We fly survey sensors and small cargo drops with our own crews, and we mend our own aircraft. I need a heavy-lift hexacopter, 300 a year once the other operators join us. It has to carry 3 kg for 38 minutes and lift up to 12 kg on short hops. Ready to fly without payload it should weigh 9.5 kg. Opposite motors sit 1,600 mm apart, because our ground stands are built for that. It must run on the packs we own: 22.2 V, 30 Ah, 217 x 122 x 68 mm, 3.55 kg. Payloads hang from four M4 threads at 150 x 100 mm and need 250 mm of height below them. If one drive quits with 3 kg aboard, it should still come down under control.

Crews work from vans. One person has to pack it down by hand, without tools, so that the hull with its landing gear fits a crate of 750 x 750 x 550 mm inside and nothing else is longer than 1 m. Packs get changed in the field, also without tools. It flies in rain. Normal touchdowns are 0.5 m/s, but somebody will drop it at 1.2 m/s with 12 kg on, and I want it to fly again afterwards. When a crew breaks something out on a limb, they should swap it in the field and send the broken bit home.

This is a premium product: flight time and cheap repairs count for more than the purchase price, but don't waste money. We're a metal and plastics shop. We have no composite lay-up and won't get one for this, and at these numbers I don't want tooling that needs tens of thousands of parts to pay off.

## Design

**What the aircraft has to lift and survive**

Adding up the pieces, wire and paint gives about 10.9 kg. With 3 kg aboard the weight is 13.9 x 9.81 = 136 N, and with 12 kg it is 225 N. A hexacopter that loses one drive must throttle back the opposite one, so four rotors have to carry 136 N with control to spare. I take 58 N at full throttle for each rotor and design the structure for 60 N.

A touchdown at 1.2 m/s with 12 kg brings 0.5 x 22.9 x 1.2² = 16.5 J. The gear has to take that as a spring.

**Propellers between tip gap and resonance**

With 1,600 mm across, neighbouring rotors stand 800 mm apart. Propellers of 28 inch (711 mm) leave 89 mm between discs. At 26 inch the induced power rises by 28/26, or 8 percent, and endurance is already short. At 30 inch the rotor turns slower for the same lift: the empty hover falls from 32 Hz to about 32 x (28/30)² = 28 Hz. That is the top of the sideways modes of arms and hull, estimated at 25 to 28 Hz. So 28 x 8 inch it is; the fine pitch keeps the speed up.

Torque goes with thrust. Full throttle takes 2.1 N m at 3,500 rpm. Hover with 3 kg needs 2.1 x 22.7/58 = 0.82 N m, and with 12 kg 1.36 N m. The bought outrunner gives 1.5 N m continuously and 2.1 N m at 44 A, so no gearing is needed. Its two bearings sit 14 mm apart and share a hub moment of 3 N m as a pair of 214 N forces. Two pins on a 23 mm circle drive the propeller with 91 N each, so the nut only clamps.

**A hull that is frame and raincoat**

The pack's diagonal is 249 mm. It sets a hatch of 259 mm, and the hatch sets a hull about 350 mm wide.

One way to build it is two flat plates with the arm tubes clamped between them. That carries the arms, but a 1 mm plastic cover round it is about 0.2 m² and adds 0.25 kg that carries nothing. I choose a load-bearing shell: two pressed halves of 0.8 mm 5052-H32, TIG-welded on the plane through the arm axes. Bending stress is lowest there, which suits the soft metal beside the weld. At 60 N a motor I estimate 110 MPa at the stubs' blends, against a yield of 190, and 36 MPa beside the seam, against 90.

The six stub seats are cut to 45.5 mm after welding, in line by pairs, because welding moves them. Routed laminate ribs, floor and belly plate stiffen the thin sheet. The lid is a thermoformed polycarbonate dome on an aluminium ring that presses a foam gasket.

**Arms that come off by hand**

Folding arms would stay attached and save a connector. But an arm reaches 542 mm beyond its stub, and its root stands only 352 mm above the ground, so it can't fold down on its gear. A broken one would also be a bench job. Plug-in arms solve both.

Each arm ends in a turned spigot with a 38 mm pilot, 32 mm long, which carries 60 N x 0.481 m = 29 N m. A hand collar, M45 x 1.5, draws the flange home in about five turns. Power and signal contacts mate inside. A key at +45 or -45 degrees stops an arm of one rotation from entering a stub of the other.

The arm is 6061 tube, 40 x 0.5, with one bend of 840 mm radius. Where it leaves the spigot the stress is 60 x 443 / 605 mm³ = 44 MPa. An investment-cast A356 mount, bonded and screwed into the tip, carries the motor. The blown PC-ABS pod is only a fairing, 2.3 mm clear of the bell, with an open floor so that rotor wash cools motor and controller.

**Legs as the spring**

Legs, brackets and cross beams flex together. At 1.2 m/s, with the rotors still carrying the weight, they load each leg with about 390 N over roughly 21 mm of travel (2 x 16.5 J / 1,560 N). With a sideways drag of 0.3, the leg bends at its clamp with 390 x 0.171 + 117 x 0.278 = 99 N m. A 14 x 1.5 tube alone would see 99,000 / 167 = 593 MPa, and 7075-T6 yields at 503. A liner bonded into the thigh raises the modulus to 245 mm³ and brings this to 404 MPa. The highest stress then lies where the liner ends: 74,000 / 167 = 443 MPa in the bare tube. If the lift is cut at contact, the weight's own work raises the load to about 450 N and this stress to 511 MPa, above yield. Two 7075 beams tie left legs to right ones and hold the payload threads close to the leg bolts.

**Processes for 300 hulls and 1,800 arms' ends**

Pressing, blowing, thermoforming and investment casting run here on modest tools. The halves are shaped to leave a press, and the pod to be blown through its own mouth. Sleeves, spigots and collars are turned from tube and hard-coated, so that the greased thread doesn't gall. Laminate plates are routed and foam is die-cut. Motors, controllers, propellers, plugs, hinge, latch and avionics are bought.

**Current paths**

A 6 AWG pair runs from the pack through an anti-spark plug to a round board with six outlets; its red lead passes through the eye of a current sensor. Hover with 3 kg draws 59 A; full throttle draws 6 x 44 = 264 A for seconds, within the plug's 300 A peak. Each arm has a 14 AWG pair and a 60 A controller. There is no fuse in the flight supply, since it would stop all six rotors at once.

**Building and mending it**

The hull is welded, bored, drilled and painted. Sleeves with their finished looms go in through the stubs, then ribs and floor; belly plate and gear follow from below. The harness is soldered on the bench and fitted as one. Arms are built complete and plugged in, then the propellers go on. The battery tray comes out with two screws.

In the field, a crew opens the latch, pulls the main plug, opens two straps and changes the pack. A damaged arm goes home whole, as its tube is bonded at both ends. Crews need spares of both hands.

**Against the brief**

The thicker hull sheet and leg tubes asked for below aren't in the model that follows yet, and it can't be released until they are.

- 38 minutes with 3 kg: missed. 666 Wh / 1,300 W is 31 minutes to empty, about 25 with a fifth left. Question to the buyer: are 25 minutes enough, or may we look for a denser pack, which at the same weight and size would have to hold at least 1,300 W x 38/60 h / 0.8 = 1,029 Wh?
- 9.5 kg: missed, at about 10.9 kg. Metal and laminate cost this. Even at 9.5 kg the flight would last about 36 minutes to empty. The product data keep 9.5 kg and 0.63 h as ratings to reach. Question to the buyer: is 10.9 kg, plus what the thicker hull sheet and leg tubes add, acceptable, or should we buy in carbon parts, whose saving and price have yet to be worked out?
- 12 kg lift: met, with thrust 1.55 times the weight. A lost drive leaves 232 N against 225 N, so no real reserve. The flight manual must therefore keep heavy hops over ground closed to people, crew included, with a margin for a fall off course.
- One drive lost with 3 kg: 232 N against 136 N is enough thrust, but control isn't shown. Neighbours turn opposite ways, so the four rotors left can't tilt the aircraft away from the dead one without yawing it. The autopilot needs a mode that gives up heading, which is then to be tested.
- 1,600 mm between motors, the given pack and the M4 pattern: met. The packs' leads need the socket half of the main plug.
- Height under the mount: met, 278 mm below the beams for the 250 asked. Two radio aerials hang lower, about 90 mm behind the centre, so a payload has to end ahead of them.
- Crate: met, 638 x 673 x 470 mm in 750 x 750 x 550. Longest other piece: met, 877 mm with its propeller on, under 1 m.
- Packing down and changing packs without tools: met, by six hand collars, and by latch, plug and straps.
- Arm swap in the field: met, as one collar frees the arm and its contacts.
- Rain: seals, gasket and draining pods are in place; to be tested.
- Touchdown at 0.5 m/s: estimated at 124 MPa in the stubs' blends, which yield at 190; to be tested.
- Touchdown at 1.2 m/s with 12 kg: missed. The legs stay below yield only while the rotors carry the weight, so their tube needs a thicker wall than 1.5 mm. The cross beams hold only if the belly shares their load; its share has to be worked out at their bolt holes. The arms' swing starts to yield the stubs' blends near 1 m/s. Inspect the hull after such a landing. The halves need thicker sheet than 0.8 mm, to be worked out from the arms' swing at 1.2 m/s; that adds weight and lifts the sideways modes toward the empty hover's 32 Hz, so they must be estimated again.
- 300 a year without large-series tooling: the processes suit it, but payback isn't shown until dies and moulds are priced over 300 hulls and 1,800 arms. Price and repairs: not costed; both must be before release, a spare hull included.

Two more points stay open. The rotors pass the 25 to 28 Hz modes as they spool up and in steep descents, where a motor may shake by about 0.3 mm; the autopilot needs a descent limit that keeps them above these modes. And the welded hull with its bonded belly plate is no field repair.

design.py (build123d, millimetres) builds the pieces and their assembly, and ends with product, the parts list, where each made piece names the folder of its shop programs. Its other words: bodies: what moves as one, the first standing still; joins: how the copies of a body hold; joints: a tree, each at 0 in the pose drawn; after: joints that move first; holds_by: the pair that keeps a setting, or hand, or load; stops: copies that meet at the end of a range; followers: pushed along until they touch; cables: drawn only; order: each copy with the way it comes from, and how far; show: about six seconds of the product at work; comes_out: pulls right out; bends: pressed aside as the other moves; in_place: wound, tied or threaded where it sits; carries: the load of its use; yearly: how many are made in a year; spec: the ratings, loads, sizes and flows of such a product; drives: what moves each axis; tools: tool points with their payload; balances: it walks, flies, swims or balances. Part 1 of 3:

FILE: design.py
"""Heavy-lift hexacopter: a monocoque with six plug-in arms, 28 inch propellers and skid gear."""

import functools
import math

from build123d import *

# The nose is +y. Heights are counted from the axes of the arm roots, which lie ROOT_Z above the floor.

# ---- Layout
WHEELBASE = 1600
ROOT_Z = 352
ARM_ANGLES = (60, 0, 300, 240, 180, 120)  # rotors 1 to 6; the first and the last are red, the odd ones turn clockwise
PROP_ANGLES = (160, 94, 26, 133, 90, 11)
BOND = 0.2  # epoxy line
PRESS = 0.03  # interference of a 3 mm dowel in its reamed hole
LEAD_IN = 0.5
CLEAR = {2.5: 2.9, 3: 3.4, 4: 4.5}  # clearance holes by thread
PITCH = {2.5: 0.45, 3: 0.5, 4: 0.7, 8: 1.25, 45: 1.5}

# ---- Body
BODY_WALL = 0.8  # 60 N on each motor give 110 MPa at the stubs' blends, where the sheet yields at 190, and 36 MPa beside the seam, where the weld leaves 90
SEAM_GAP = 0.1  # the weld's root gap
BELLY_Z, FLANGE_Z = -49, 50
BODY_SIDE = ((115, BELLY_Z), (142, -43), (163, -28), (173, -11), (174, 6), (166, 28), (152, FLANGE_Z), (146, 57))
COAMING_R, COAMING_H, COAMING_LEAN, PRESS_R = 131, 5, 0.5, 3  # rain lip round the hatch
STUB_ROOT_D, STUB_END, STUB_BLEND = 63, 309, 18
STUB_TAPER = (207, 286)
STUB_BORE, STUB_STOCK = 45.5, 0.1  # cut after welding, in line with the opposite stub: it takes off the root beads and what is out of round
STUB_D = STUB_BORE + 2 * (BODY_WALL - STUB_STOCK)
STUB_SCREW_X, ARM_SCREW_X, RADIAL_SCREWS = 296, 348, 4
LAND_DEPTH, LAND_SIZE = 0.4, 40  # flat lands under latch and keeper
GROMMET_AT, GROMMET_HOLE, GROMMET_D, GROMMET_BARB_D, GROMMET_LIP = (0, -82), 14, 18, 15.6, 1.5
ANTENNA_WAY, LAMP_WAY, AERIAL_WAYS = ((-2.5, 0), 3.4), ((1, -2.5), 2.6), (((3, 1.5), 1.8), ((0.5, 3.4), 1.8))  # place and diameter of each lead in the grommet
AERIAL_TIPS, AERIAL_SLEEVE, AERIAL_WHIP = (14, 6), (3.2, 14), (1, 20)  # how far aside each hangs; diameter and length of its sleeve and its bare end
VENT_AT, VENT_HOLE, VENT_D, VENT_T = (0, 66), 5, 12, 0.4

# ---- Canopy
DOME_Z, SEAM_R, SEAM_Z, RIM_R = 118, 151.5, 50.6, 150.8
CANOPY_WALL, KEEPER_WALL = 1, 1.1
DOME_R = (SEAM_R**2 + (DOME_Z - SEAM_Z) ** 2) / (2 * (DOME_Z - SEAM_Z))
RING_R, RING_BORE_R, RING_T, RING_BEVEL = 147.6, 132, 3, 2.6
CONE_ROOM = 3.2  # room for the point of a countersunk head under a thin leaf
GASKET_R, GASKET_T = 137, 4  # firm closed-cell foam, squeezed to 2.6 by 40 kPa: 85 N on the latch, 10 N at its lever
LUG_ANGLE, LUG_EYE_R, LUG_SCREW_R, LUG_SCREW_Y, LUG_EYE, LUG_T, LUG_EDGE = 30, 124, 139.8, 5, 3, 2, 3  # the lanyard's lug reaches over the rain lip, clear of the battery's way out
HINGE_W, LEAF_T, LEAF_L, KNUCKLE_R, KNUCKLE_W, HINGE_PIN_D = 30, 1.3, 16, 2.2, 10, 2
HINGE_Y, HINGE_SCREW_X, HINGE_SCREW_Y, HINGE_STOP, CANOPY_OPEN = 154.2, 9, 142.3, 5, 105
NOTCH_W, NOTCH_Y, NOTCH_R = 34, 147, 2  # the hinge's way through the skirt
LATCH_Z, LATCH_T, LATCH_BASE = 39, 1.2, (12, 18)
LATCH_SCREWS, LATCH_BOSS = ((0, 1), (0, -6)), (4.6, 3.2)
LEVER_PIVOT, BAIL_PIVOT, LEVER_W, LEVER_END, LEVER_H, LEVER_OPEN = (6, 4.6), (-3, 3.4), 11, -14, 7, 110
BAIL_WIRE, BAIL_W, BAIL_DRAW = 1.6, 17, 0.2  # the bail is so much shorter than its way to the hook
KEEPER_TILT, KEEPER, KEEPER_SCREW_X, HOOK_W, HOOK_Y = 44, (22, 9), 7, 8, -8

# ---- Arm and pod. Thrust goes from the motor through its mount straight into the tube; the pod is a fairing and carries nothing.
# 60 N and a hub moment of 3 N m move the bell by 0.1 of the 2.3 mm that it has to the pod's mouth.
# The rotors run above the sideways modes of arms and body, which unbalance drives: these lie at 25 to 28 Hz, and hover at 32 Hz empty, 37 Hz with 3 kg and 47 Hz with 12 kg.
# In any hover, 10 g mm shake a motor by 0.05 mm at most, the flapping modes included. At 60 N a motor rises 4 to 8 mm with the body's give, and the tube bears 45 MPa.
ARM_D, ARM_WALL = 40, 0.5
ARM_KNEE, ARM_BEND_R, ARM_RISE, ARM_TIP = 383, 840, 23, 30
POD_X, POD_BOTTOM, POD_TOP, POD_BLEND = WHEELBASE / 2, 56, 113, 6
POD_SIDE = ((37, POD_BOTTOM), (45.5, 60), (50, 70), (51, 85), (49.5, 101), (47, POD_TOP), (44.5, 123))
POD_WALL, POD_BOND = 1.2, 0.3  # a moulding of its own, bonded flush to the tube's end
POD_VENT_D, POD_VENT_X = 68, -21  # 1700 mm2 stay open beside the controller: the rotor's wash goes down through the motor, over the heat sink and out
NECK_L, MOUNT_SEAT_L, MOUNT_BORE, MOUNT_WEB, MOUNT_SCREW_Z = 12, 22, 34, 6, -11
SHELF_W, SHELF_T, SHELF_END, SHELF_CORNER = 34, 4, 19, 5  # the shelf passes through the pod's neck
GUSSET_T, GUSSET_TOE, GUSSET_R, GUSSET_Y = 3, 1.5, 1, -5  # it stands aside, so that the controller's plug passes the neck with its leads on
SHELF_WINDOW_D = 14
POD_POSTS, POD_POST_L, ESC_POST_L, POST_AF, POST_THREAD = ((-28, -12), (-28, 12)), 25, 12, 5.5, 8
POST_STUD = 3  # a controller post's stud ends inside the shelf, clear of the motor's base
WIRE_SEAL_T, WIRE_SEAL_GRIP, WIRE_SLIT = 4, 0.4, 0.3  # keeps the rain out of the arm; each lead is pushed in sideways through a slit, which the glue shuts
WIRE_WAYS = (((7, 0), 3.4), ((7, 8), 3.4), ((12, 4), 2))  # place and diameter of the red, the black and the signal lead in the seal

# ---- Arm coupling
THREAD_D, THREAD_L, THREAD_RELIEF = 45, 10, (42.8, 2.5)  # M45 x 1.5, hard-coated and greased
PILOT_D, PILOT_L, PILOT_PLAY = 38, 32, 0.09  # the hard coat leaves 0.04 of the play
SLEEVE_L, SLEEVE_RIM_T, SOCKET_BORE = 27.5, 1, 29
SLEEVE_LAND, SLEEVE_PLAY = 3, 0.1  # a land at each end aims the arm within 0.25 degrees; the epoxy lies between them
CHAMBER_D, CHAMBER_Z, CHAMBER_W = 43, (-9, -1), 3  # the wall is hollowed where the pilot doesn't bear, and round the socket's rim
FLANGE_D, FLANGE_T, FLANGE_EDGE, SPIGOT_SEAT_L = 43, 4, 0.3, 34
PLUG_BORE, SPIGOT_BORE, BAND_BORE, BAND_W = 35, 36.6, 33, 7  # two bands thicken the wall, under seal and flange and for the screws' threads
SEAL_CORD, SEAL_BORE, SEAL_GROOVE_D, SEAL_GROOVE_W, SEAL_DEPTH = 1.5, 35.5, 35.7, 2, 5
DRAG_BORE = 43  # a greased O-ring in the collar's relief, squeezed by a tenth, drags on the flange with 0.2 N m and keeps the collar from shaking loose
PIN_D, KEY_L, KEY_X, KEY_SLOT = 3, 6, 296, 3.1  # the key enters its slot 4 mm before the contacts meet
KEY_TURN = 45  # one way on the clockwise arms and the other way on the rest, so that no arm fits a stub of the other hand
CONTACT_D, CONTACT_Y, CONTACT_L, CONTACT_FLOAT, SIGNAL_D, SIGNAL_X = 4, 5, 7, 0.2, 1.5, -8
SOCKET_L, PLUG_L, PLUG_HOLLOW, INSERT_RIM_T, PEG_D, PEG_R, LUG_L = 12, 19, (26, 13), 1.5, 2.5, 17, 2  # each insert rests on its rim; a peg clocks the socket and a lug in the key's slot the plug
COLLAR_D, COLLAR_L, COLLAR_X, COLLAR_BORE, COLLAR_CHAMFER, RELIEF_D, RELIEF_W = 51, 26, 311, 40.5, 4, 45.7, 3
HOLLOW_D, HOLLOW_Z = 47, (15, 21)
FLUTES, FLUTE_D, FLUTE_DEPTH, FLUTE_START = 24, 6, 0.8, 5
JOINT_X = STUB_END + THREAD_L
ARM_START = JOINT_X + FLANGE_T
SLEEVE_D, SLEEVE_LAND_D = STUB_BORE - 2 * BOND, STUB_BORE - SLEEVE_PLAY
SEAT_DEPTH = SLEEVE_L + 5
ARM_SEAT_D = ARM_D - 2 * (ARM_WALL + BOND)
NECK_SEAT_D = ARM_D - 2 * (POD_WALL + POD_BOND)
SEAL_BAND_Z = (-SEAL_DEPTH - 2 * SEAL_GROOVE_W, FLANGE_T + 1)
BAND_Z = (ARM_SCREW_X - JOINT_X - BAND_W / 2, ARM_SCREW_X - JOINT_X + BAND_W / 2)
KEY_CLEAR_Z = KEY_X - JOINT_X + PIN_D / 2 + LEAD_IN
KEY_SLOT_END = KEY_CLEAR_Z + LUG_L
SLEEVE_FLOOR = THREAD_L - PILOT_L - 2 * INSERT_RIM_T - LEAD_IN
COLLAR_LIP = ARM_START - COLLAR_X
FLUTE_CIRCLE = COLLAR_D - 2 * FLUTE_DEPTH + FLUTE_D
COLLAR_TURNS = (JOINT_X - COLLAR_X) / PITCH[THREAD_D]

# ---- Motor: a 36-slot, 42-pole outrunner with four M4 on 36 below and four M3 on 23 above
MOTOR_D, MOTOR_RIM_Z, MOTOR_H, MOTOR_CIRCLE, BELL_CIRCLE = 87, 29, 32, 36, 23
MOTOR_BASE_D, MOTOR_BASE_T, MOTOR_HUB_D, MOTOR_SPOKE = 48, 5, 28, 2.5
BEARING_BORE, BEARING_D, BEARING_W, BEARING_Z = 15, 24, 5, (3, 17)  # 6802
SLOTS, CORE_BORE, CORE_YOKE_D, CORE_D, CORE_Z, CORE_H, TOOTH_W, SHOE = 36, 56, 60, 79.4, 9, 10, 2.4, (1.2, 5)
COIL_W, COIL_L, COIL_END = 5.2, 7.5, 3
POLES, MAGNET, YOKE_T, YOKE_Z, YOKE_H = 42, (2, 4.6, 12), 1.5, 7, 16
BELL_T, BELL_HUB_D, BELL_HUB_H, BELL_PILOT, BELL_WINDOWS, SHAFT_BORE = 2.5, 32, 8, (8, 2), 6, 10
BELL_WINDOW = ((18, 0), (40, -12), (41.5, 0), (40, 12))
BELL_SLIT = (21, 4.5)
ESC, ESC_X, ESC_HOLES = (25, 56, 12), 2, ((0, -13), (0, 13))
PHASE_PLUG, PHASE_PITCH, PHASE_NOSE = (8, 18, 7), 5, 6
SERVICE_PLUG, SERVICE_AT, SERVICE_DROOP = (4, 6, 8), (16, 32, 45), 35
FIN_PITCH, FIN_H = 4, 3

# ---- Propeller, 28 x 8 inch: the fine pitch keeps the hover speed above the arms' modes. Rows: radius, leading edge, trailing edge, pitch angle, thickness, height
BLADE = ((9, 13, -13, 0, 10, 0), (22, 13, -13, 3, 10, 0), (36, 16, -16, 12, 8.5, -0.5), (52, 21, -23, 18, 7, -1), (75, 27, -28, 20, 5.5, -1), (110, 30, -29, 16.5, 4.8, -1),
         (155, 29, -27, 12.5, 4.2, 0), (205, 26, -25, 9.5, 3.5, 0), (255, 21, -22, 7.5, 2.8, 0), (305, 15, -19, 6, 2.2, 0), (355.5, 7, -15, 5, 1.4, 0))
AIRFOIL = ((1, 0.04), (0.7, 0.45), (0.35, 0.66), (0.1, 0.48), (0, 0), (0.1, -0.3), (0.35, -0.34), (0.7, -0.2), (1, -0.04))
PROP_HUB_D, PROP_HUB_T, STUD_D, PROP_BORE = 36, 14, 8, 8.1
PROP_HUB_L, PROP_HUB_END = 72, (3, 8)  # the hub runs out into both blades: its length, and its underside and top at the ends
ADAPTER_T, STUD_L, STUD_THREAD, COUNTERBORE, DRIVE_PIN_L = 6.5, 26.5, 13, (6, 3.2), 14
WASHER_D, WASHER_T, WASHER_BORE = 20, 1.5, 8.2
DISC_D, DISC_T, DISC_FREE = 18, 1, 1.5  # a disc spring, drawn flat by the spinner with 1.6 kN: 0.1 mm of settling in the hub leaves 1.3 kN
LOCK_Z, LOCK_L = 5.5, 4  # two opposed set screws with nylon tips lock the spinner on its stud
SPINNER_D, SPINNER_H, SPINNER_SHANK, SPINNER_TIP, SPINNER_FLANK_R = 16, 22, 5, (2.6, 20.4), 26
SPINNER_THREAD, SPINNER_HOLE, TOMMY_D, TOMMY_Z = 11.5, 14, 3, 15
MARK_Z, MARK_W, MARK_DEPTH = 2, 0.7, 0.3  # the groove that marks a left-hand thread
SHELF_Z = POD_BOTTOM + POD_WALL + POD_POST_L
MOTOR_Z = SHELF_Z + SHELF_T
ESC_Z = SHELF_Z - ESC_POST_L
PROP_Z = MOTOR_Z + MOTOR_H + ADAPTER_T

# Legs, brackets and beams spring together. 22 J, a touchdown under power at 1.4 m/s with 12 kg aboard, give 455 N a leg and 410 MPa in the beams.
# With drift, at 420 N a leg and a drag of 0.5 along the skid or 0.3 across it: leg 480, skid 450, bracket 475, tee 380 MPa with its notch; 7075-T6 yields at 503.
TRACK, SKID_D, SKID_L, SKID_WALL, LEG_WALL, LEG_Y = 606, 10, 670, 1, 1.5, 82
LEG_D, LEG_SPLAY, LEG_LEAN, LEG_SHIN, LEG_BEND, LEG_BEND_R, LEG_THIGH = 14, 11, 6, 125, 52, 170, 92
LINER_L, LINER_BORE, LEG_BOND = 90, 7, 0.1
TEE_D, TEE_L, TEE_NECK, TEE_EDGE_R, TEE_CROTCH_R, TEE_PLAY = 16, 28, 14, 6, 3.2, 0.2
TEE_SPIGOT_L, TEE_ROOT_R, TEE_HOLLOW = 26, 1, (7, 16)
BUFFER_D, BUFFER_T, BUFFER_GRIP, CAP_D, CAP_L, CAP_END = 18, 6, 0.4, 11.5, 10, 1.5
BRACKET_W, BRACKET_T, BRACKET_TAIL, BRACKET_TIP_T, BRACKET_WEB, BRACKET_BOLTS, BRACKET_ROOT_R = 18, 11, 64, 3, 13, (-25, -40), 10
BRACKET_RELIEF = 4  # degrees: beyond the backing plate the top falls away, clear of the bare sheet at the belly's rim
CLAMP_L, CLAMP_BACK, CLAMP_R, CLAMP_LUG, CLAMP_SCREW, SLIT_W, SLIT_R, SLIT_AT = 28, 3, 9.5, 16, (19, 11), 1.5, 20, (-2, 25)
CLAMP_PLAY = 0.1
BACKING_W, BACKING_T = 14, 2.5
BEAM_L, BEAM_W, BEAM_T = 178, 10, 12  # ties a left leg to a right one and takes the payload
LEG_INSERT_D = LEG_D - 2 * (LEG_WALL + LEG_BOND)
LEG_MOUTH_D = LEG_INSERT_D + 2 * TEE_ROOT_R

PLATE_T, FLOOR_T, PLATE_CORNER = 2, 1.5, 5
BELLY_OUTLINE = ((-175, -117), (87, -117), (112, -70), (112, 66), (92, 84), (-92, 84), (-112, 66), (-112, -79), (-175, -79))
BELLY_WINDOWS = (((0, -3.5), (64, 119)), ((0, 0), (120, 76)), ((-58, -88), (80, 40)), ((53, -88), (66, 40)), ((91, 0), (28, 40)), ((-91, 4), (28, 32)))
FLOOR_D, FLOOR_WINDOW_D, FLOOR_WINDOWS, WAY_D = 229, 28, ((-50, 20), (50, 20), (-50, 80), (50, 80), (-50, -80), (88, 22), (88, -22), (-42, 50), (42, 50), (-42, -10), (20, 0), (60, -78)), 22
RIB_ANGLES = (90, 30, 330, 275, 210, 150)  # the tail's rib stands beside the latch screws
RIB_FOOT_R, RIB_WAIST_R, RIB_HEAD_R, RIB_WINDOWS = 120, 137, 137, ((152, -14, 14), (156, 6, 17), (149, 27, 14))
TRAY, TRAY_R, TRAY_Z, TRAY_WINDOW, TRAY_WINDOW_AT, TRAY_EAR = (134, 224), 125, -13, (40, 44), (26, 66), 14
TRAY_PORT, TRAY_PORT_AT = (28, 30), (41, 27)
SUPPORT_Y, SUPPORT_T, SUPPORT_FOOT, SUPPORT_HEAD, TAB_W, TAB_X, RELIEF_R = 100, 3, 72, 96, 10, 24, 1.6
SUPPORT_NOTCH = (27, 25)  # open at the top: the main leads are laid in
TRAY_POST_X, TRAY_POST_D, TRAY_POST_THREAD = 69, 9, 9
PAYLOAD_PITCH = (150, 100)  # four M4, beside the legs' bolts where the beams bend least
FLOOR_Z = BELLY_Z + BODY_WALL + FLOOR_T
UNDER_Z = BELLY_Z - PLATE_T
BEAM_Z = UNDER_Z - BRACKET_T - BEAM_T
DECK_Z = TRAY_Z + PLATE_T

# ---- Electrics
PAD, PAD_T, PAD_R = 20, 3, 2  # foam tape
BATTERY, BATTERY_EDGE, BATTERY_PADS, STRAP_W, STRAP_T, STRAP_Y = (122, 217, 68), 4, (40, 96), 20, 1.2, 80  # the pads lie over the tray's supports
BOARD_AT, BOARD_D, BOARD_T, BOARD_HOLES, BOARD_HOLE_D, BOARD_POST = (0, 52), 76, 2, ((-17, 0), (17, 0), (0, -31)), 3.2, (8, 12)
POST_FIT = 3.1  # the floor's holes for the board posts' screws, which place the posts
OUTLET_ANGLES, OUTLET_R = (40, 0, -40, 220, 180, 140), 27
MAIN_PADS, MAIN_HOLE, AUX_PADS, AUX_HOLE = ((-8, 24), (8, 24)), 5.6, ((-14, -26), (-9, -28), (9, -28), (14, -26)), 1.2
XT60, XT60_PITCH, XT60_PIN_D, XT60_HOLE, XT60_NOSE, XT60_SHROUD = (16, 15.5, 8.2), 7.2, 2.5, 2.7, 7.7, 0.85
XT60_FRONT, XT60_TAIL, XT60_TABS, XT60_TAB, XT60_TAB_SLOT = 7.6, 2, ((6, -6.75), (6, 6.75)), 0.5, (1.7, 0.6)  # XT60PW-F, from its pins
XT60_POLES = {"black": -XT60_PITCH / 2, "red": XT60_PITCH / 2}  # y of each lead in every XT60: minus lies at the chamfered side
MAIN_AT, MAIN_PLUG, MAIN_PITCH, MAIN_PIN_D = (-90, -22), (24, 12, 26), 12, 8  # it stands upright beside the tray, with both broad faces free for the fingers
MAIN_FLANGE, MAIN_SCREW_X, MAIN_LEAD_D = (44, 3), 17, 8.5
SENSOR_AT, SENSOR, SENSOR_EYE, SENSOR_EYE_Z = (-84, 30), (18, 14, 18), 9.5, 6.5
AUTOPILOT_AT, AUTOPILOT = (-8, -22), (39, 58, 17)
LINK_AT, LINK, LINK_GRILLE = (38, -48), (48, 68, 21), 22
REGULATOR_AT, REGULATOR = (-47, -40), (32, 40, 10)
SIGNAL_PLUG, LEAD_PLUG, PORT_DEPTH = (3, 8, 10), (5.5, 4.5, 7), 4
SUPPLY_PLUG, SUPPLY_POLES = (9, 6.5, 7), {"red": 2, "black": -2}  # 22.2 V has a plug of its own, too large for any other socket
# Each socket of a case: the way that its wall faces, how far along that wall, and how high
SIGNAL_PORTS = tuple((270, x, 6) for x in (-2, 2, 6, -14, -10, -6))
LEAD_PORTS = {"Autopilot": ((180, -23, 5), (0, 21, 12), (270, 12.5, 13)),  # 5 V, radio link, lamp
              "Radio link": ((90, -6, 12),),  # autopilot
              "Regulator": ((90, -9.5, 5), (90, 9.5, 5), (270, 0, 5))}  # autopilot, current sensor, antenna
SUPPLY_PORTS = {"Radio link": (90, 12, 5), "Regulator": (90, 0, 5)}
CASE_CORNER, PLUG_GRIP = 3, 0.02
LAMP, LAMP_Z, LAMP_LENS = (25, 25, 8), -2, 12
MAST_AT, MAST_D, MAST_DEPTH = (-158, -97), 4, 10
FOOT_W, FOOT_T, FOOT_POST_D, FOOT_H, FOOT_SCREW_AT, FOOT_BORE = 22, 3, 8, 27, 7, 3
FOOT_NUT_D, FOOT_NUT_Z, FOOT_NECK_D = 12, (9, 14), 10
SEAT_D, SEAT_T, SEAT_STEM_D, SEAT_H = 30, 2, 8, 14
ANTENNA_Z, ANTENNA_D, ANTENNA_RIM, ANTENNA_H = 98, 56, 5, 13
BOOT_AT, BOOT_WAY, BOOT_D, BOOT_L = (3, -22, 4), (0.1, -0.8, -0.6), (6, 4.5), 11  # the lead's strain relief
CLIP_W, CLIP_T, CLIP_R, CLIP_WALL = 30, 5, 5, 1.5
BOARD_Z = FLOOR_Z + BOARD_POST[1]
BATTERY_Z = DECK_Z + PAD_T
MAST_Z = BELLY_Z + FOOT_H - MAST_DEPTH
MAST_L = ANTENNA_Z - SEAT_H + MAST_DEPTH - MAST_Z

# ---- Standard screws and nuts by thread: head diameter, head height, key
BUTTON_HEAD = {2.5: (4.7, 1.4, 1.5), 3: (5.7, 1.65, 2), 4: (7.6, 2.2, 2.5)}
CAP_HEAD = {3: (5.5, 3, 2.5), 4: (7, 4, 3)}
SUNK_HEAD, SINK_D, NUT = (4.7, 1.5, 1.5), 5.5, (5, 2, 2.75)  # M2.5
WASHER = {2.5: (2.7, 6, 0.5), 3: (3.2, 7, 0.5)}  # bore, outside, thickness

UP = (Align.CENTER, Align.CENTER, Align.MIN)
DOWN = (Align.CENTER, Align.CENTER, Align.MAX)


# ======== Curves and places that several pieces share

def polar(radius, angle):
    return radius * math.cos(math.radians(angle)), radius * math.sin(math.radians(angle))


def flank(points):
    """The side of a bowl as (r, z): it leaves the flat bottom level."""
    return Edge.make_spline([Vector(p) for p in points], [Vector(1, 0), (Vector(points[-1]) - Vector(points[-2])).normalized()])


def inside(curve, u, depth):
    point = curve.position_at(u) + curve.tangent_at(u).rotate(Axis.Z, 90) * depth
    return point.X, point.Y


def at_height(curve, z, depth=0):
    """How far along the curve the line that lies depth inside it reaches the height z."""
    low, high = 0, 1
    while high - low > 1e-7:
        middle = (low + high) / 2
        low, high = (middle, high) if inside(curve, middle, depth)[1] < z else (low, middle)
    return low


def on_tail(z, depth):
    """A place on the body's tail: y up the slope, z out of the skin."""
    u = at_height(BODY_FLANK, z)
    (r, height), way = inside(BODY_FLANK, u, depth), BODY_FLANK.tangent_at(u)
    return Location(Plane((0, -r, height), x_dir=(1, 0, 0), z_dir=(0, -way.Y, -way.X)))


def along_arm(x):
    """A place on the arm's root axis: z outward, x down."""
    return Pos(x, 0, 0) * Rot(0, 90, 0)


def round_tube(x, diameter):
    """The places of the radial screws, z outward."""
    return [Rot(360 / RADIAL_SCREWS * k, 0, 0) * Pos(x, 0, diameter / 2) for k in range(RADIAL_SCREWS)]


def on_circle(diameter, count=4, start=45):
    return [polar(diameter / 2, start + 360 / count * k) for k in range(count)]


def corners(x, y):
    return [(x, y), (-x, y), (-x, -y), (x, -y)]


BODY_FLANK, POD_FLANK = flank(BODY_SIDE), flank(POD_SIDE)
LATCH_PLACE, LAMP_PLACE = on_tail(LATCH_Z, LAND_DEPTH), on_tail(LAMP_Z, 0)
KEEPER_PLACE = Pos(0, 0, DOME_Z - DOME_R) * Rot(KEEPER_TILT, 0, 0) * Pos(0, 0, DOME_R - LAND_DEPTH)
HINGE_PLACE = Pos(0, HINGE_Y, FLANGE_Z + LEAF_T)
HOOK_AT = (LATCH_PLACE.inverse() * KEEPER_PLACE * Pos(0, HOOK_Y, LATCH_T + BAIL_WIRE / 2)).position
BAIL_L = math.dist(BAIL_PIVOT, (HOOK_AT.Y, HOOK_AT.Z)) - BAIL_DRAW
BAIL_TILT = math.degrees(math.atan2(HOOK_AT.Z - BAIL_PIVOT[1], HOOK_AT.Y - BAIL_PIVOT[0]))
HINGE_SCREWS = [(x, HINGE_SCREW_Y) for x in (-HINGE_SCREW_X, HINGE_SCREW_X)]
LUG_PLACE, LUG_SCREWS = Rot(0, 0, LUG_ANGLE), [(LUG_SCREW_R, -LUG_SCREW_Y), (LUG_SCREW_R, LUG_SCREW_Y)]

# An arm lies in the XZ plane. NECK is its tip as seen from the pod's axis: z along the tube, x down.
ARM_PATH = Wire([
    Edge.make_line((ARM_START, 0, 0), (ARM_KNEE, 0, 0)),
    bow := (Plane.XZ * JernArc((ARM_KNEE, 0), (1, 0), ARM_BEND_R, ARM_RISE)).edge(),
    Edge.make_line(bow @ 1, bow @ 1 + (bow % 1) * ARM_TIP)])
NECK = Pos(ARM_PATH @ 1 - Vector(POD_X, 0, 0)) * Rot(0, 90 - ARM_RISE, 0)
MOUNT_SCREW = NECK * Pos(ARM_D / 2, 0, MOUNT_SCREW_Z) * Rot(0, 90, 0)
ESC_POSTS = [(ESC_X + x, y) for x, y in ESC_HOLES]

# A leg lies in the XZ plane of its own, with the skid's axis at the origin.
LEG_PATH = Wire([
    shin := Edge.make_line(Vector(TEE_NECK, 0, 0).rotate(Axis.Y, -90 - LEG_SPLAY), Vector(LEG_SHIN, 0, 0).rotate(Axis.Y, -90 - LEG_SPLAY)),
    knee := (Plane.XZ * JernArc(polar(LEG_SHIN, 90 + LEG_SPLAY), polar(1, 90 + LEG_SPLAY), LEG_BEND_R, LEG_BEND)).edge(),
    Edge.make_line(knee @ 1, knee @ 1 + (knee % 1) * LEG_THIGH)])
SKID_Z = BUFFER_D / 2 - ROOT_Z
LEG_PLACES = [Rot(0, 0, turn) * Pos(TRACK / 2, side * LEG_Y, SKID_Z) * Rot(side * LEG_LEAN, 0, 0) for turn in (0, 180) for side in (1, -1)]
LEG_TOPS = [Axis(LEG_PATH @ 1, -(LEG_PATH % 1)).located(place) for place in LEG_PLACES]
LEG_FEET = [Axis((0, 0, 0), LEG_PATH % 0).located(place) for place in LEG_PLACES]
LEG_DROP, LEG_SLOPE = UNDER_Z - LEG_TOPS[0].position.Z, -math.degrees(math.asin(LEG_TOPS[0].direction.Z))
BRACKET_PLACES = [Location(Plane((top.position.X, top.position.Y, UNDER_Z), x_dir=(top.direction.X, top.direction.Y, 0), z_dir=(0, 0, 1))) for top in LEG_TOPS]
LEG_BOLTS = [tuple((place * Pos(x, 0)).position)[:2] for place in BRACKET_PLACES for x in BRACKET_BOLTS]
TEE_RAKE = math.degrees(math.asin(abs(LEG_FEET[0].direction.Y)))
TRAY_POSTS = [(-TRAY_POST_X, 0), (TRAY_POST_X, 0)]
BOARD_POSTS = [(BOARD_AT[0] + x, BOARD_AT[1] + y) for x, y in BOARD_HOLES]
FOOT_SCREWS = corners(FOOT_SCREW_AT, FOOT_SCREW_AT)
PLUG_POSTS = [(MAIN_AT[0] + side * MAIN_SCREW_X, MAIN_AT[1]) for side in (-1, 1)]
BEAM_Y = (LEG_BOLTS[0][1] + LEG_BOLTS[1][1]) / 2
BEAM_THREADS = [(x, y - BEAM_Y) for x, y in LEG_BOLTS + corners(PAYLOAD_PITCH[0] / 2, PAYLOAD_PITCH[1] / 2) if y > 0]


def by_leg(along, above):
    """A point of the bracket's side, from the end of the leg's axis."""
    point = Vector(along, above).rotate(Axis.Z, -LEG_SLOPE)
    return point.X, point.Y - LEG_DROP


def half_section(*points):
    """A turned piece's half section as (r, z)."""
    with BuildSketch(Plane.XZ) as section:
        with BuildLine():
            Polyline(*points, close=True)
        make_face()
    return section.sketch


def bowl_section(curve, wall, top):
    """Half of a closed bowl, wall inside its skin; top is its lid as (r, z), from the side to the axis."""
    end = at_height(curve, top[0][1], wall)
    points = [*(inside(curve, end * k / 14, wall) for k in range(14)), (inside(curve, end, wall)[0], top[0][1])]
    with BuildSketch() as section:
        with BuildLine():
            Spline(*points, tangents=(curve % 0, curve % end))
            Polyline(points[-1], *top, (0, points[0][1]), points[0])
        make_face()
    return section.sketch


# ======== Shells

def body_section(wall, lip):
    """Half of the closed body, wall inside its skin, with the rain lip drawn up to the height lip."""
    flange, lip_r = FLANGE_Z - wall, COAMING_R - wall
    bowl = bowl_section(BODY_FLANK, wall, ((lip_r, flange), (lip_r - COAMING_LEAN * (lip - flange) / COAMING_H, lip), (0, lip)))
    with BuildSketch() as section:
        add(bowl)
        root, shoulder = section.vertices().filter_by_position(Axis.Y, flange - 0.01, flange + 0.01).sort_by(Axis.X)
        fillet(shoulder, PRESS_R - wall)
        fillet(section.vertices().sort_by_distance(root)[0], PRESS_R - BODY_WALL + wall)
    return section.sketch


@functools.cache
def body_skin(wall, stub_end, lip=FLANGE_Z + COAMING_H):
    """The closed body with its six stubs, wall inside the outer skin."""
    thick, thin = (STUB_TAPER[0], STUB_ROOT_D / 2 - wall), (STUB_TAPER[1], STUB_D / 2 - wall)
    section = body_section(wall, lip)
    with BuildPart() as stub:
        with BuildSketch(Plane.XY):
            with BuildLine():
                Polyline(thin, (stub_end, thin[1]), (stub_end, 0), (BODY_SIDE[0][0], 0), (BODY_SIDE[0][0], thick[1]), thick)
                Spline(thick, thin, tangents=((1, 0), (1, 0)))
            make_face()
        revolve(axis=Axis.X)
    with BuildPart() as skin:
        revolve(Plane.XZ.rotated((0, 0, 30)) * section, Axis.Z)
        with PolarLocations(0, len(ARM_ANGLES)):
            add(stub.part.rotate(Axis.X, 90))
        fillet(skin.edges(Select.NEW), STUB_BLEND + wall)
        with Locations(LATCH_PLACE * Pos(0, 0, -wall)):
            Box(LAND_SIZE, LAND_SIZE, 4 * LAND_DEPTH, align=UP, mode=Mode.SUBTRACT)
    return skin.part


def body_holes(side):
    """Each hole of the upper (1) or lower (-1) half: a place on the outer skin with z outward, and its diameter."""
    belly = [(LEG_BOLTS + TRAY_POSTS + PLUG_POSTS, CLEAR[4]), (BOARD_POSTS, CLEAR[3]), ([GROMMET_AT], GROMMET_HOLE), ([VENT_AT], VENT_HOLE)]
    holes = [*((Rot(0, 0, angle) * place, CLEAR[3]) for angle in ARM_ANGLES for place in round_tube(STUB_SCREW_X, STUB_D)),
             *((Pos(*point, BELLY_Z) * Rot(180, 0, 0), d) for points, d in belly for point in points),
             *((Pos(*point, FLANGE_Z), CLEAR[2.5]) for point in HINGE_SCREWS),
             *((LATCH_PLACE * Pos(*point), CLEAR[2.5]) for point in LATCH_SCREWS)]
    return [(place, d) for place, d in holes if side * place.position.Z > -1]


def stub_seats():
    """The mouths of the sleeves' seats, z outward."""
    return [Rot(0, 0, angle) * along_arm(STUB_END) for angle in ARM_ANGLES]


def drills(holes):
    return [place * Cylinder(d / 2, 6, mode=Mode.PRIVATE) for place, d in holes]


def make_body(side):
    """The upper (1) or lower (-1) half; its stubs end an epoxy line short of the sleeves' rims."""
    outer, room, holes = body_skin(0, STUB_END - BOND), body_skin(BODY_WALL, STUB_END + 1, FLANGE_Z + COAMING_H + 1), drills(body_holes(side))
    with BuildPart() as body:
        add(outer)
        add(room, mode=Mode.SUBTRACT)
        with Locations(*stub_seats()):
            Cylinder(STUB_BORE / 2, SEAT_DEPTH, rotation=(0, 0, 90 - 90 * side), align=DOWN, mode=Mode.SUBTRACT)
        split(bisect_by=Plane.XY.offset(side * SEAM_GAP / 2), keep=Keep.TOP if side > 0 else Keep.BOTTOM)
        add(holes, mode=Mode.SUBTRACT)
    return body.part


def arm_holes():
    return [(place, CLEAR[3]) for place in (*round_tube(ARM_SCREW_X, ARM_D), Pos(POD_X, 0) * MOUNT_SCREW)]


def make_arm():
    holes = drills(arm_holes())
    with BuildPart() as arm:
        with BuildSketch(Plane.YZ.offset(ARM_START)):
            Circle(ARM_D / 2)
            Circle(ARM_D / 2 - ARM_WALL, mode=Mode.SUBTRACT)
        sweep(path=ARM_PATH)
        add(holes, mode=Mode.SUBTRACT)
    return arm.part


@functools.cache
def pod_skin(wall=0.0, neck=0.0):
    """The closed pod, wall inside the outer skin; its neck runs on by neck past the arm's tip."""
    with BuildPart() as skin:
        revolve(Plane.YZ * bowl_section(POD_FLANK, wall, [(0, POD_SIDE[-1][1] - 1)]), Axis.Z)
        with Locations(NECK * Pos(0, 0, -neck)):
            Cylinder(ARM_D / 2 - wall, neck + ARM_D, align=UP)
        fillet(skin.edges(Select.NEW), POD_BLEND + wall)
    return skin.part


def pod_vent():
    with BuildSketch() as vent:
        Circle(POD_VENT_D / 2)
        split(bisect_by=Plane.YZ.offset(POD_VENT_X))
        fillet(vent.vertices().group_by(Axis.X)[0], PLATE_CORNER)
    return vent.sketch


def make_pod():
    outer, room, vent = pod_skin(), pod_skin(POD_WALL, 1), pod_vent()
    with BuildPart() as pod:
        add(outer)
        add(room, mode=Mode.SUBTRACT)
        split(bisect_by=Plane.XY.offset(POD_TOP), keep=Keep.BOTTOM)
        extrude(vent, amount=POD_BOTTOM + 2 * POD_WALL, mode=Mode.SUBTRACT)
        with Locations(*((x, y, POD_BOTTOM) for x, y in POD_POSTS)):
            Cylinder(CLEAR[3] / 2, 4 * POD_WALL, mode=Mode.SUBTRACT)
    return pod.part


def canopy_skin(wall=0.0, edge=SEAM_Z):
    """The solid dome down to the height edge, wall inside the outer skin."""
    radius = DOME_R - wall
    rim = (math.sqrt(radius**2 - (edge - DOME_Z + DOME_R) ** 2), edge)
    with BuildPart() as skin:
        with BuildSketch(Plane.XZ):
            with BuildLine():
                RadiusArc((0, DOME_Z - wall), rim, radius)
                Polyline(rim, (0, edge), (0, DOME_Z - wall))
            make_face()
        revolve(axis=Axis.Z)
        with Locations(KEEPER_PLACE * Pos(0, 0, -KEEPER_WALL if wall else 0)):
            Box(LAND_SIZE, LAND_SIZE, BODY_WALL, align=UP, mode=Mode.SUBTRACT)
    return skin.part


def canopy_holes():
    return [(KEEPER_PLACE * Pos(x, 0), CONE_ROOM) for x in (-KEEPER_SCREW_X, KEEPER_SCREW_X)]


def canopy_rim():
    """The trimmed outline, with the notch for the hinge."""
    with BuildSketch() as rim:
        Circle(RIM_R)
        with Locations((0, NOTCH_Y + NOTCH_W / 2)):
            RectangleRounded(NOTCH_W, NOTCH_W, NOTCH_R, mode=Mode.SUBTRACT)
    return rim.sketch


def make_canopy():
    outer, room, rim, holes = canopy_skin(), canopy_skin(CANOPY_WALL, SEAM_Z - 1), canopy_rim(), drills(canopy_holes())
    with BuildPart() as canopy:
        add(outer)
        add(room, mode=Mode.SUBTRACT)
        extrude(rim, amount=DOME_Z + 1, mode=Mode.INTERSECT)
        add(holes, mode=Mode.SUBTRACT)
    return canopy.part


def make_canopy_ring():
    """Aluminium, stiff enough to squeeze the gasket halfway between hinge and latch."""
    with BuildPart() as ring:
        with BuildSketch():
            Circle(RING_R)
            Circle(RING_BORE_R, mode=Mode.SUBTRACT)
        extrude(amount=RING_T)
        with Locations(*(Pos(*point) * Rot(180, 0, 0) for point in HINGE_SCREWS)):
            CounterSinkHole(2.5 / 2, CONE_ROOM / 2, RING_T, 90)
        with Locations(*(LUG_PLACE * Pos(*point) * Rot(180, 0, 0) for point in LUG_SCREWS)):
            CounterSinkHole(CLEAR[2.5] / 2, SINK_D / 2, RING_T, 90)
        chamfer(ring.faces().sort_by(Axis.Z)[-1].outer_wire().edges(), RING_BEVEL)
    return ring.part


def lug_outline():
    """x is the body's radius."""
    root, half = LUG_SCREW_R + LUG_EDGE, LUG_SCREW_Y + LUG_EDGE
    with BuildSketch() as outline:
        Polygon((LUG_EYE_R - LUG_EYE - 1, -LUG_EYE), (RING_BORE_R, -half), (root, -half), (root, half), (RING_BORE_R, half), (LUG_EYE_R - LUG_EYE - 1, LUG_EYE), align=None)
        fillet(outline.vertices(), LUG_EDGE)
    return outline.sketch


def make_lanyard_lug():
    with BuildPart() as lug:
        extrude(lug_outline(), amount=LUG_T)
        with Locations(*LUG_SCREWS):
            Hole(2.5 / 2)
        with Locations(Pos(LUG_EYE_R, 0) * Rot(180, 0, 0)):
            CounterSinkHole(LUG_EYE / 2, LUG_EYE / 2 + LEAD_IN, LUG_T, 90)
    return lug.part


def make_gasket():
    with BuildPart() as gasket:
        with BuildSketch():
            Circle(GASKET_R)
            Circle(RING_BORE_R, mode=Mode.SUBTRACT)
        extrude(amount=GASKET_T)
    return gasket.part


# ======== Hinge and latch

def make_hinge_leaf(on_lid):
    """A leaf about the pin's axis x; the body's leaf has the outer knuckles and the stop."""
    outer = [(side * (HINGE_W + KNUCKLE_W + BOND) / 4, 0, 0) for side in (-1, 1)]
    outer_w = (HINGE_W - KNUCKLE_W - BOND) / 2
    own, own_w, other, other_w = ([(0, 0, 0)], KNUCKLE_W, outer, outer_w) if on_lid else (outer, outer_w, [(0, 0, 0)], KNUCKLE_W)
    with BuildPart() as leaf:
        Box(HINGE_W, LEAF_L, LEAF_T, align=(Align.CENTER, Align.MAX, Align.MIN if on_lid else Align.MAX))
        with Locations(*other):
            Box(other_w + BOND, 2 * (KNUCKLE_R + BOND), 2 * KNUCKLE_R, mode=Mode.SUBTRACT)
        with Locations(*own):
            Cylinder(KNUCKLE_R, own_w, rotation=(0, 90, 0))
            if not on_lid:
                with Locations(Rot(-CANOPY_OPEN, 0, 0) * Pos(0, 0, LEAF_T)):
                    Box(own_w, HINGE_STOP, LEAF_T, align=(Align.CENTER, Align.MAX, Align.MIN))
        Cylinder((HINGE_PIN_D + (2 * PRESS if on_lid else -PRESS)) / 2, HINGE_W, rotation=(0, 90, 0), mode=Mode.SUBTRACT)
        with Locations(*(Pos(x, y - HINGE_Y) * Rot(180 * on_lid, 0, 0) for x, y in HINGE_SCREWS)):
            CounterSinkHole(2.7 / 2, SINK_D / 2, LEAF_T, 90)
    return leaf.part


def make_latch_base():
    ear_x = LEVER_W / 2 - 2 * LATCH_T
    with BuildPart() as base:
        with BuildSketch():
            RectangleRounded(*LATCH_BASE, CASE_CORNER)
        extrude(amount=LATCH_T)
        with Locations(*LATCH_SCREWS):
            Cylinder(LATCH_BOSS[0] / 2, LATCH_BOSS[1], align=UP)
            Cylinder(2.5 / 2, LATCH_BOSS[1], align=UP, mode=Mode.SUBTRACT)
        with BuildSketch(Plane.YZ):
            with Locations((LEVER_PIVOT[0], LEVER_PIVOT[1] / 2 + LATCH_T / 2)):
                SlotOverall(LEVER_PIVOT[1] + LATCH_T, 2 * LATCH_T, rotation=90)
        extrude(amount=ear_x + LATCH_T - BOND, both=True)
        with Locations((0, *LEVER_PIVOT)):
            Cylinder(HINGE_PIN_D / 2, LEVER_W, rotation=(0, 90, 0))
    return base.part

def make_latch_lever():
    low, nose = LATCH_T + 2 * BOND, LEVER_PIVOT[0] + 2
    with BuildPart() as lever:
        with BuildSketch(Plane.YZ):
            Polygon((LEVER_END, LEVER_H - 3), (BAIL_PIVOT[0] - 2, low), (LEVER_PIVOT[0] - 1, low), (nose, LEVER_PIVOT[1] - 1), (nose, LEVER_H - 1),
                    (LEVER_PIVOT[0], LEVER_H), (BAIL_PIVOT[0], LEVER_H), (LEVER_END, LEVER_H - 1.5), align=None)
            with Locations(LEVER_PIVOT):
                Circle(HINGE_PIN_D / 2 + 0.03, mode=Mode.SUBTRACT)
            with Locations(BAIL_PIVOT):
                Circle(BAIL_WIRE / 2 + 0.05, mode=Mode.SUBTRACT)
        extrude(amount=LEVER_W / 2, both=True)
        with BuildSketch(Plane.YZ):
            Polygon((LEVER_END, 0), (nose, 0), (nose, LEVER_H), (LEVER_PIVOT[0] - 1, LEVER_H), (LEVER_PIVOT[0] - 1, LEVER_H - 1), (BAIL_PIVOT[0], LEVER_H - 1), (LEVER_END, LEVER_H - 2.5), align=None)
        extrude(amount=LEVER_W / 2 - LATCH_T, both=True, mode=Mode.SUBTRACT)
    return lever.part


def make_latch_bail():
    """A wire loop about its pivot x; it reaches along y to the keeper."""
    half, stub = BAIL_W / 2, LEVER_W / 2 - 2 * LATCH_T
    with BuildPart() as bail:
        with BuildLine() as wire:
            FilletPolyline((-stub, 0), (-half, 0), (-half, BAIL_L), (half, BAIL_L), (half, 0), (stub, 0), radius=BAIL_WIRE)
        with BuildSketch(Plane.YZ.offset(-stub)):
            Circle(BAIL_WIRE / 2)
        sweep(path=wire.wire())
    return bail.part


def make_latch_keeper():
    throat = BAIL_WIRE / 2
    with BuildPart() as keeper:
        with BuildSketch():
            SlotOverall(*KEEPER)
            Rectangle(HOOK_W, -HOOK_Y, align=(Align.CENTER, Align.MAX))
        extrude(amount=LATCH_T)
        with BuildSketch(Plane.YZ):
            with Locations((HOOK_Y, LATCH_T + throat)):
                Circle(throat + LATCH_T)
                Circle(throat, mode=Mode.SUBTRACT)
                Polygon((0, -HOOK_W), (0, 0), polar(HOOK_W, 150), (-HOOK_W, -HOOK_W), align=None, mode=Mode.INTERSECT)
        extrude(amount=HOOK_W / 2, both=True)
        with Locations((-KEEPER_SCREW_X, 0, LATCH_T), (KEEPER_SCREW_X, 0, LATCH_T)):
            CounterSinkHole(2.7 / 2, SINK_D / 2, LATCH_T, 90)
    return keeper.part


# ======== Arm coupling, along z

def make_sleeve():
    """z = 0 at the stub's end, where its rim stops it."""
    thread, bore, seat, socket, c = THREAD_D / 2, PILOT_D / 2, SLEEVE_D / 2, SOCKET_BORE / 2, LEAD_IN
    relief, start, land, chamber = THREAD_RELIEF[0] / 2, SLEEVE_RIM_T + THREAD_RELIEF[1], SLEEVE_LAND_D / 2, CHAMBER_D / 2
    with BuildPart() as sleeve:
        revolve(half_section((socket, -SLEEVE_L), (land - c, -SLEEVE_L), (land, 2 * c - SLEEVE_L), (land, SLEEVE_LAND - SLEEVE_L), (seat, SLEEVE_LAND - SLEEVE_L), (seat, -SLEEVE_LAND), (land, -SLEEVE_LAND), (land, 0),
                             (STUB_D / 2, 0), (STUB_D / 2, SLEEVE_RIM_T), (relief, SLEEVE_RIM_T), (relief, start), (thread, start),
                             (thread, THREAD_L - 2 * c), (thread - 2 * c, THREAD_L), (bore + c, THREAD_L), (bore, THREAD_L - 2 * c), (bore, SLEEVE_FLOOR), (socket + c, SLEEVE_FLOOR), (socket, SLEEVE_FLOOR - c)), Axis.Z)
        for low, high in (CHAMBER_Z, (SLEEVE_FLOOR, SLEEVE_FLOOR + CHAMBER_W)):
            with Locations((0, 0, low)):
                Cylinder(chamber, high - low, align=UP, mode=Mode.SUBTRACT)
        with Locations((0, 0, STUB_SCREW_X - STUB_END)):
            with PolarLocations(0, RADIAL_SCREWS, KEY_TURN):
                Cylinder(3 / 2, THREAD_D, rotation=(0, 90, 0), align=UP, mode=Mode.SUBTRACT)
        with Locations((0, 0, KEY_X - STUB_END)):
            Cylinder((PIN_D - PRESS) / 2, THREAD_D, rotation=(0, 90, 0), align=UP, mode=Mode.SUBTRACT)
        with Locations((-PEG_R, 0, SLEEVE_FLOOR)):
            Cylinder(PEG_D / 2, SLEEVE_L, align=DOWN, mode=Mode.SUBTRACT)
    return sleeve.part


def make_spigot():
    """z = 0 at the face that meets the sleeve."""
    pilot, seat, bore, groove, end, c = (PILOT_D - PILOT_PLAY) / 2, ARM_SEAT_D / 2, PLUG_BORE / 2, SEAL_GROOVE_D / 2, FLANGE_T + SPIGOT_SEAT_L, LEAD_IN
    flange, wide, band = FLANGE_D / 2, SPIGOT_BORE / 2, BAND_BORE / 2
    low, high = -SEAL_DEPTH - SEAL_GROOVE_W / 2, -SEAL_DEPTH + SEAL_GROOVE_W / 2
    with BuildPart() as spigot:
        revolve(half_section((bore + FLANGE_EDGE, -PILOT_L), (pilot - c, -PILOT_L), (pilot, 2 * c - PILOT_L), (pilot, low), (groove, low), (groove, high), (pilot, high), (pilot, 0), (flange, 0),
                             (flange, FLANGE_T - FLANGE_EDGE), (flange - FLANGE_EDGE, FLANGE_T), (seat, FLANGE_T), (seat, end - 2 * c), (seat - c, end), (wide, end),
                             (wide, BAND_Z[1]), (band, BAND_Z[1]), (band, BAND_Z[0]), (wide, BAND_Z[0]), (wide, SEAL_BAND_Z[1]), (band, SEAL_BAND_Z[1]), (band, SEAL_BAND_Z[0]),
                             (bore, SEAL_BAND_Z[0]), (bore, FLANGE_EDGE - PILOT_L)), Axis.Z)
        with Locations((0, 0, ARM_SCREW_X - JOINT_X)):
            with PolarLocations(0, RADIAL_SCREWS, KEY_TURN):
                Cylinder(3 / 2, ARM_SEAT_D, rotation=(0, 90, 0), align=UP, mode=Mode.SUBTRACT)
        with BuildSketch(Plane.YZ):
            with Locations((0, -PILOT_L)):
                SlotCenterToCenter(2 * (KEY_SLOT_END + PILOT_L), KEY_SLOT, rotation=90)
        extrude(amount=PILOT_D, mode=Mode.SUBTRACT)
    return spigot.part


def make_collar():
    """z = 0 at the threaded mouth."""
    outer, thread, relief, bore, c = COLLAR_D / 2, THREAD_D / 2, RELIEF_D / 2, COLLAR_BORE / 2, LEAD_IN
    with BuildPart() as collar:
        revolve(half_section((thread, 0), (outer - c, 0), (outer, c), (outer, COLLAR_L - COLLAR_CHAMFER), (outer - COLLAR_CHAMFER, COLLAR_L), (bore, COLLAR_L), (bore, HOLLOW_Z[1]),
                             (HOLLOW_D / 2, HOLLOW_Z[1]), (HOLLOW_D / 2, HOLLOW_Z[0]), (bore, HOLLOW_Z[0]), (bore, COLLAR_LIP),
                             (relief, COLLAR_LIP), (relief, COLLAR_LIP - RELIEF_W), (thread, COLLAR_LIP - RELIEF_W)), Axis.Z)
        with Locations((0, 0, FLUTE_START)):
            with PolarLocations(FLUTE_CIRCLE / 2, FLUTES):
                Cylinder(FLUTE_D / 2, COLLAR_L, align=UP, mode=Mode.SUBTRACT)
    return collar.part


CONTACTS = [((0, -CONTACT_Y), CONTACT_D), ((0, CONTACT_Y), CONTACT_D), ((SIGNAL_X, -2), SIGNAL_D), ((SIGNAL_X, 2), SIGNAL_D)]


INSERT_RIM_D = PILOT_D - 2 * LEAD_IN


def make_arm_socket():
    """z = 0 on the sleeve's floor. Its contacts float, and each has a funnel."""
    with BuildPart() as socket:
        Cylinder(INSERT_RIM_D / 2, INSERT_RIM_T, align=UP)
        Cylinder((SOCKET_BORE - BOND) / 2, SOCKET_L - INSERT_RIM_T, align=DOWN)
        with Locations((-PEG_R, 0)):
            Cylinder((PEG_D - BOND / 2) / 2, PEG_D, align=DOWN)
        for (x, y), d in CONTACTS:
            with Locations((x, y, INSERT_RIM_T)):
                CounterSinkHole(d / 2 + CONTACT_FLOAT, d / 2 + CONTACT_FLOAT + LEAD_IN, CONTACT_L + LEAD_IN, 90)
    return socket.part


def make_arm_plug():
    """z = 0 on the spigot's end. Behind the key's notch and the lug it is bonded all round."""
    body, clear = (PLUG_BORE - BOND) / 2, PILOT_L + KEY_CLEAR_Z
    with BuildPart() as plug:
        Cylinder(INSERT_RIM_D / 2, INSERT_RIM_T, align=DOWN)
        Cylinder(body, PLUG_L - INSERT_RIM_T, align=UP)
        with Locations((0, 0, PLUG_L - INSERT_RIM_T)):
            Hole(PLUG_HOLLOW[0] / 2, PLUG_HOLLOW[1])
        with Locations((body, 0, clear)):
            Box(2 * PIN_D, KEY_SLOT + 1, PLUG_L, align=DOWN, mode=Mode.SUBTRACT)
            Box(2, PIN_D, LUG_L, align=UP)
        for (x, y), d in CONTACTS:
            with Locations((x, y, -INSERT_RIM_T)):
                Cylinder(d / 2, CONTACT_L, align=DOWN)
        chamfer([edge for face in plug.faces().group_by(Axis.Z)[0] for edge in face.edges()], 2 * CONTACT_FLOAT)
    return plug.part


def make_o_ring(bore):
    with BuildPart() as ring:
        Torus((bore + SEAL_CORD) / 2, SEAL_CORD / 2)
    return ring.part


# ======== Pod: mount, motor, controller, propeller

def mount_blank():
    """A hollow plug for the arm's tip, and a shelf on a gusset for the motor."""
    seat, neck, bore, c = ARM_SEAT_D / 2, NECK_SEAT_D / 2, MOUNT_BORE / 2, LEAD_IN
    heel = (NECK * Pos(math.sqrt(neck**2 - (GUSSET_T / 2 - GUSSET_Y) ** 2) - BOND, 0, NECK_L - MOUNT_WEB)).position
    toe = heel.X + (SHELF_Z - GUSSET_TOE - heel.Z) / math.tan(math.radians(ARM_RISE))
    with BuildPart() as mount:
        with BuildSketch(Plane.XY.offset(SHELF_Z)) as shelf:
            Polygon((NECK.position.X, -SHELF_W / 2), (SHELF_END, -SHELF_W / 2), (SHELF_END, SHELF_W / 2), (NECK.position.X, SHELF_W / 2), align=None)
            fillet(shelf.vertices().group_by(Axis.X)[-1], SHELF_CORNER)
        extrude(amount=SHELF_T)
        with BuildSketch(Plane.XZ.offset(-GUSSET_Y)):
            Polygon((heel.X, heel.Z), (toe, SHELF_Z - GUSSET_TOE), (toe, SHELF_Z), (NECK.position.X, SHELF_Z), align=None)
        extrude(amount=GUSSET_T / 2, both=True)
        with Locations(NECK * Pos(0, 0, NECK_L - MOUNT_WEB)):
            Cylinder(ARM_D, ARM_D, align=DOWN, mode=Mode.SUBTRACT)
        fillet(mount.edges().filter_by(Axis.X).filter_by_position(Axis.Y, GUSSET_Y - GUSSET_T, GUSSET_Y + GUSSET_T), GUSSET_R)
        revolve(NECK * half_section((bore, -MOUNT_SEAT_L), (seat - c, -MOUNT_SEAT_L), (seat, 2 * c - MOUNT_SEAT_L), (seat, 0), (neck, 0), (neck, NECK_L), (bore, NECK_L)), NECK.z_axis)
    return mount.part


def make_motor_mount():
    blank = mount_blank()
    with BuildPart() as mount:
        add(blank)
        for points, d in ((on_circle(MOTOR_CIRCLE), CLEAR[4]), (POD_POSTS, CLEAR[3]), (ESC_POSTS, 3), ([(0, 0)], SHELF_WINDOW_D)):
            with Locations(*((x, y, MOTOR_Z) for x, y in points)):
                Hole(d / 2, SHELF_T)
        with Locations(MOUNT_SCREW):
            Hole(3 / 2, ARM_D / 4)
    return mount.part


def make_wire_seal():
    with BuildPart() as seal:
        with BuildSketch():
            Circle((MOUNT_BORE + WIRE_SEAL_GRIP) / 2)
            for point, d in WIRE_WAYS:
                with Locations(point):
                    Circle(d / 2, mode=Mode.SUBTRACT)
                    Rectangle(MOUNT_BORE / 2, WIRE_SLIT, align=(Align.MIN, Align.CENTER), mode=Mode.SUBTRACT)
        extrude(amount=WIRE_SEAL_T)
    return seal.part


def make_standoff(length, stud):
    """It hangs from z = 0, where it has a stud or a second tapped hole."""
    with BuildPart() as standoff:
        with BuildSketch():
            RegularPolygon(POST_AF / 2, 6, major_radius=False)
        extrude(amount=-length)
        with Locations((0, 0, -length)):
            Cylinder(3 / 2, POST_THREAD, align=UP, mode=Mode.SUBTRACT)
        if stud:
            Cylinder(3 / 2, POST_STUD, align=UP)
        else:
            Hole(3 / 2, POST_THREAD)
    return standoff.part


def make_post(diameter, length, thread, depth):
    """A pillar, drilled through and tapped from both ends."""
    with BuildPart() as post:
        Cylinder(diameter / 2, length, align=UP)
        chamfer(post.edges().filter_by(GeomType.CIRCLE), LEAD_IN)
        Hole((thread - PITCH[thread]) / 2)
        with Locations((0, 0, 0), (0, 0, length)):
            Cylinder(thread / 2, 2 * depth, mode=Mode.SUBTRACT)
    return post.part


def make_tray_post():
    return make_post(TRAY_POST_D, TRAY_Z - FLOOR_Z, 4, TRAY_POST_THREAD)


def make_board_post():
    return make_post(*BOARD_POST, 3, BOARD_POST[1])


def make_motor_base():
    seat, low, high = BEARING_D / 2, BEARING_Z[0] + BEARING_W, BEARING_Z[1]
    with BuildPart() as base:
        revolve(half_section((seat, 0), (MOTOR_BASE_D / 2, 0), (MOTOR_BASE_D / 2, MOTOR_BASE_T), (MOTOR_HUB_D / 2, MOTOR_BASE_T), (MOTOR_HUB_D / 2, high + BEARING_W),
                             (seat, high + BEARING_W), (seat, high), (seat - 1, high), (seat - 1, low), (seat, low)), Axis.Z)
        with BuildSketch(Plane.XY.offset(CORE_Z)):
            Circle(CORE_BORE / 2)
            Circle(CORE_BORE / 2 - MOTOR_SPOKE / 2, mode=Mode.SUBTRACT)
            with PolarLocations((MOTOR_HUB_D + CORE_BORE) / 4 - LEAD_IN, 6):
                Rectangle((CORE_BORE - MOTOR_HUB_D) / 2, MOTOR_SPOKE)
        extrude(amount=CORE_H)
        with Locations(*on_circle(MOTOR_CIRCLE)):
            Hole(4 / 2, MOTOR_BASE_T)
    return base.part


def make_motor_core():
    with BuildPart() as core:
        with BuildSketch(Plane.XY.offset(CORE_Z)):
            Circle(CORE_YOKE_D / 2)
            with PolarLocations((CORE_BORE + CORE_D) / 4, SLOTS):
                Rectangle((CORE_D - CORE_BORE) / 2 - SHOE[0], TOOTH_W)
            with PolarLocations(CORE_D / 2 - SHOE[0] / 2, SLOTS):
                Rectangle(*SHOE)
            Circle(CORE_BORE / 2, mode=Mode.SUBTRACT)
        extrude(amount=CORE_H)
    return core.part


def make_motor_winding():
    start = CORE_YOKE_D / 2 + LEAD_IN
    with BuildPart() as coil:
        with BuildSketch(Plane.YZ.offset(start)):
            with Locations((0, CORE_Z + CORE_H / 2)):
                SlotOverall(CORE_H + 2 * COIL_END, COIL_W, rotation=90)
                Rectangle(TOOTH_W, CORE_H, mode=Mode.SUBTRACT)
        extrude(amount=COIL_L)
    with BuildPart() as winding:
        with PolarLocations(0, SLOTS):
            add(coil.part)
        revolve(half_section((start + 1, CORE_Z - COIL_END - 1), (start + COIL_L - 1, CORE_Z - COIL_END - 1), (start + COIL_L - 1, CORE_Z - COIL_END + 1), (start + 1, CORE_Z - COIL_END + 1)), Axis.Z)
    return winding.part


def make_motor_bearing():
    with BuildPart() as bearing:
        Cylinder(BEARING_D / 2, BEARING_W, align=UP)
        Hole(BEARING_BORE / 2)
        with BuildSketch(Plane.XY, Plane.XY.offset(BEARING_W)):
            Circle(BEARING_D / 2 - 1.2)
            Circle(BEARING_BORE / 2 + 1.4, mode=Mode.SUBTRACT)
        extrude(amount=0.3, both=True, mode=Mode.SUBTRACT)
    return bearing.part


def make_motor_magnets():
    with BuildPart() as magnets:
        with Locations((0, 0, YOKE_Z)):
            Cylinder(MOTOR_D / 2, YOKE_H, align=UP)
        Hole(MOTOR_D / 2 - YOKE_T)
        with Locations((0, 0, CORE_Z + CORE_H / 2)):
            with PolarLocations(MOTOR_D / 2 - YOKE_T - MAGNET[0] / 2 + BOND / 2, POLES):
                Box(*MAGNET)
    return magnets.part
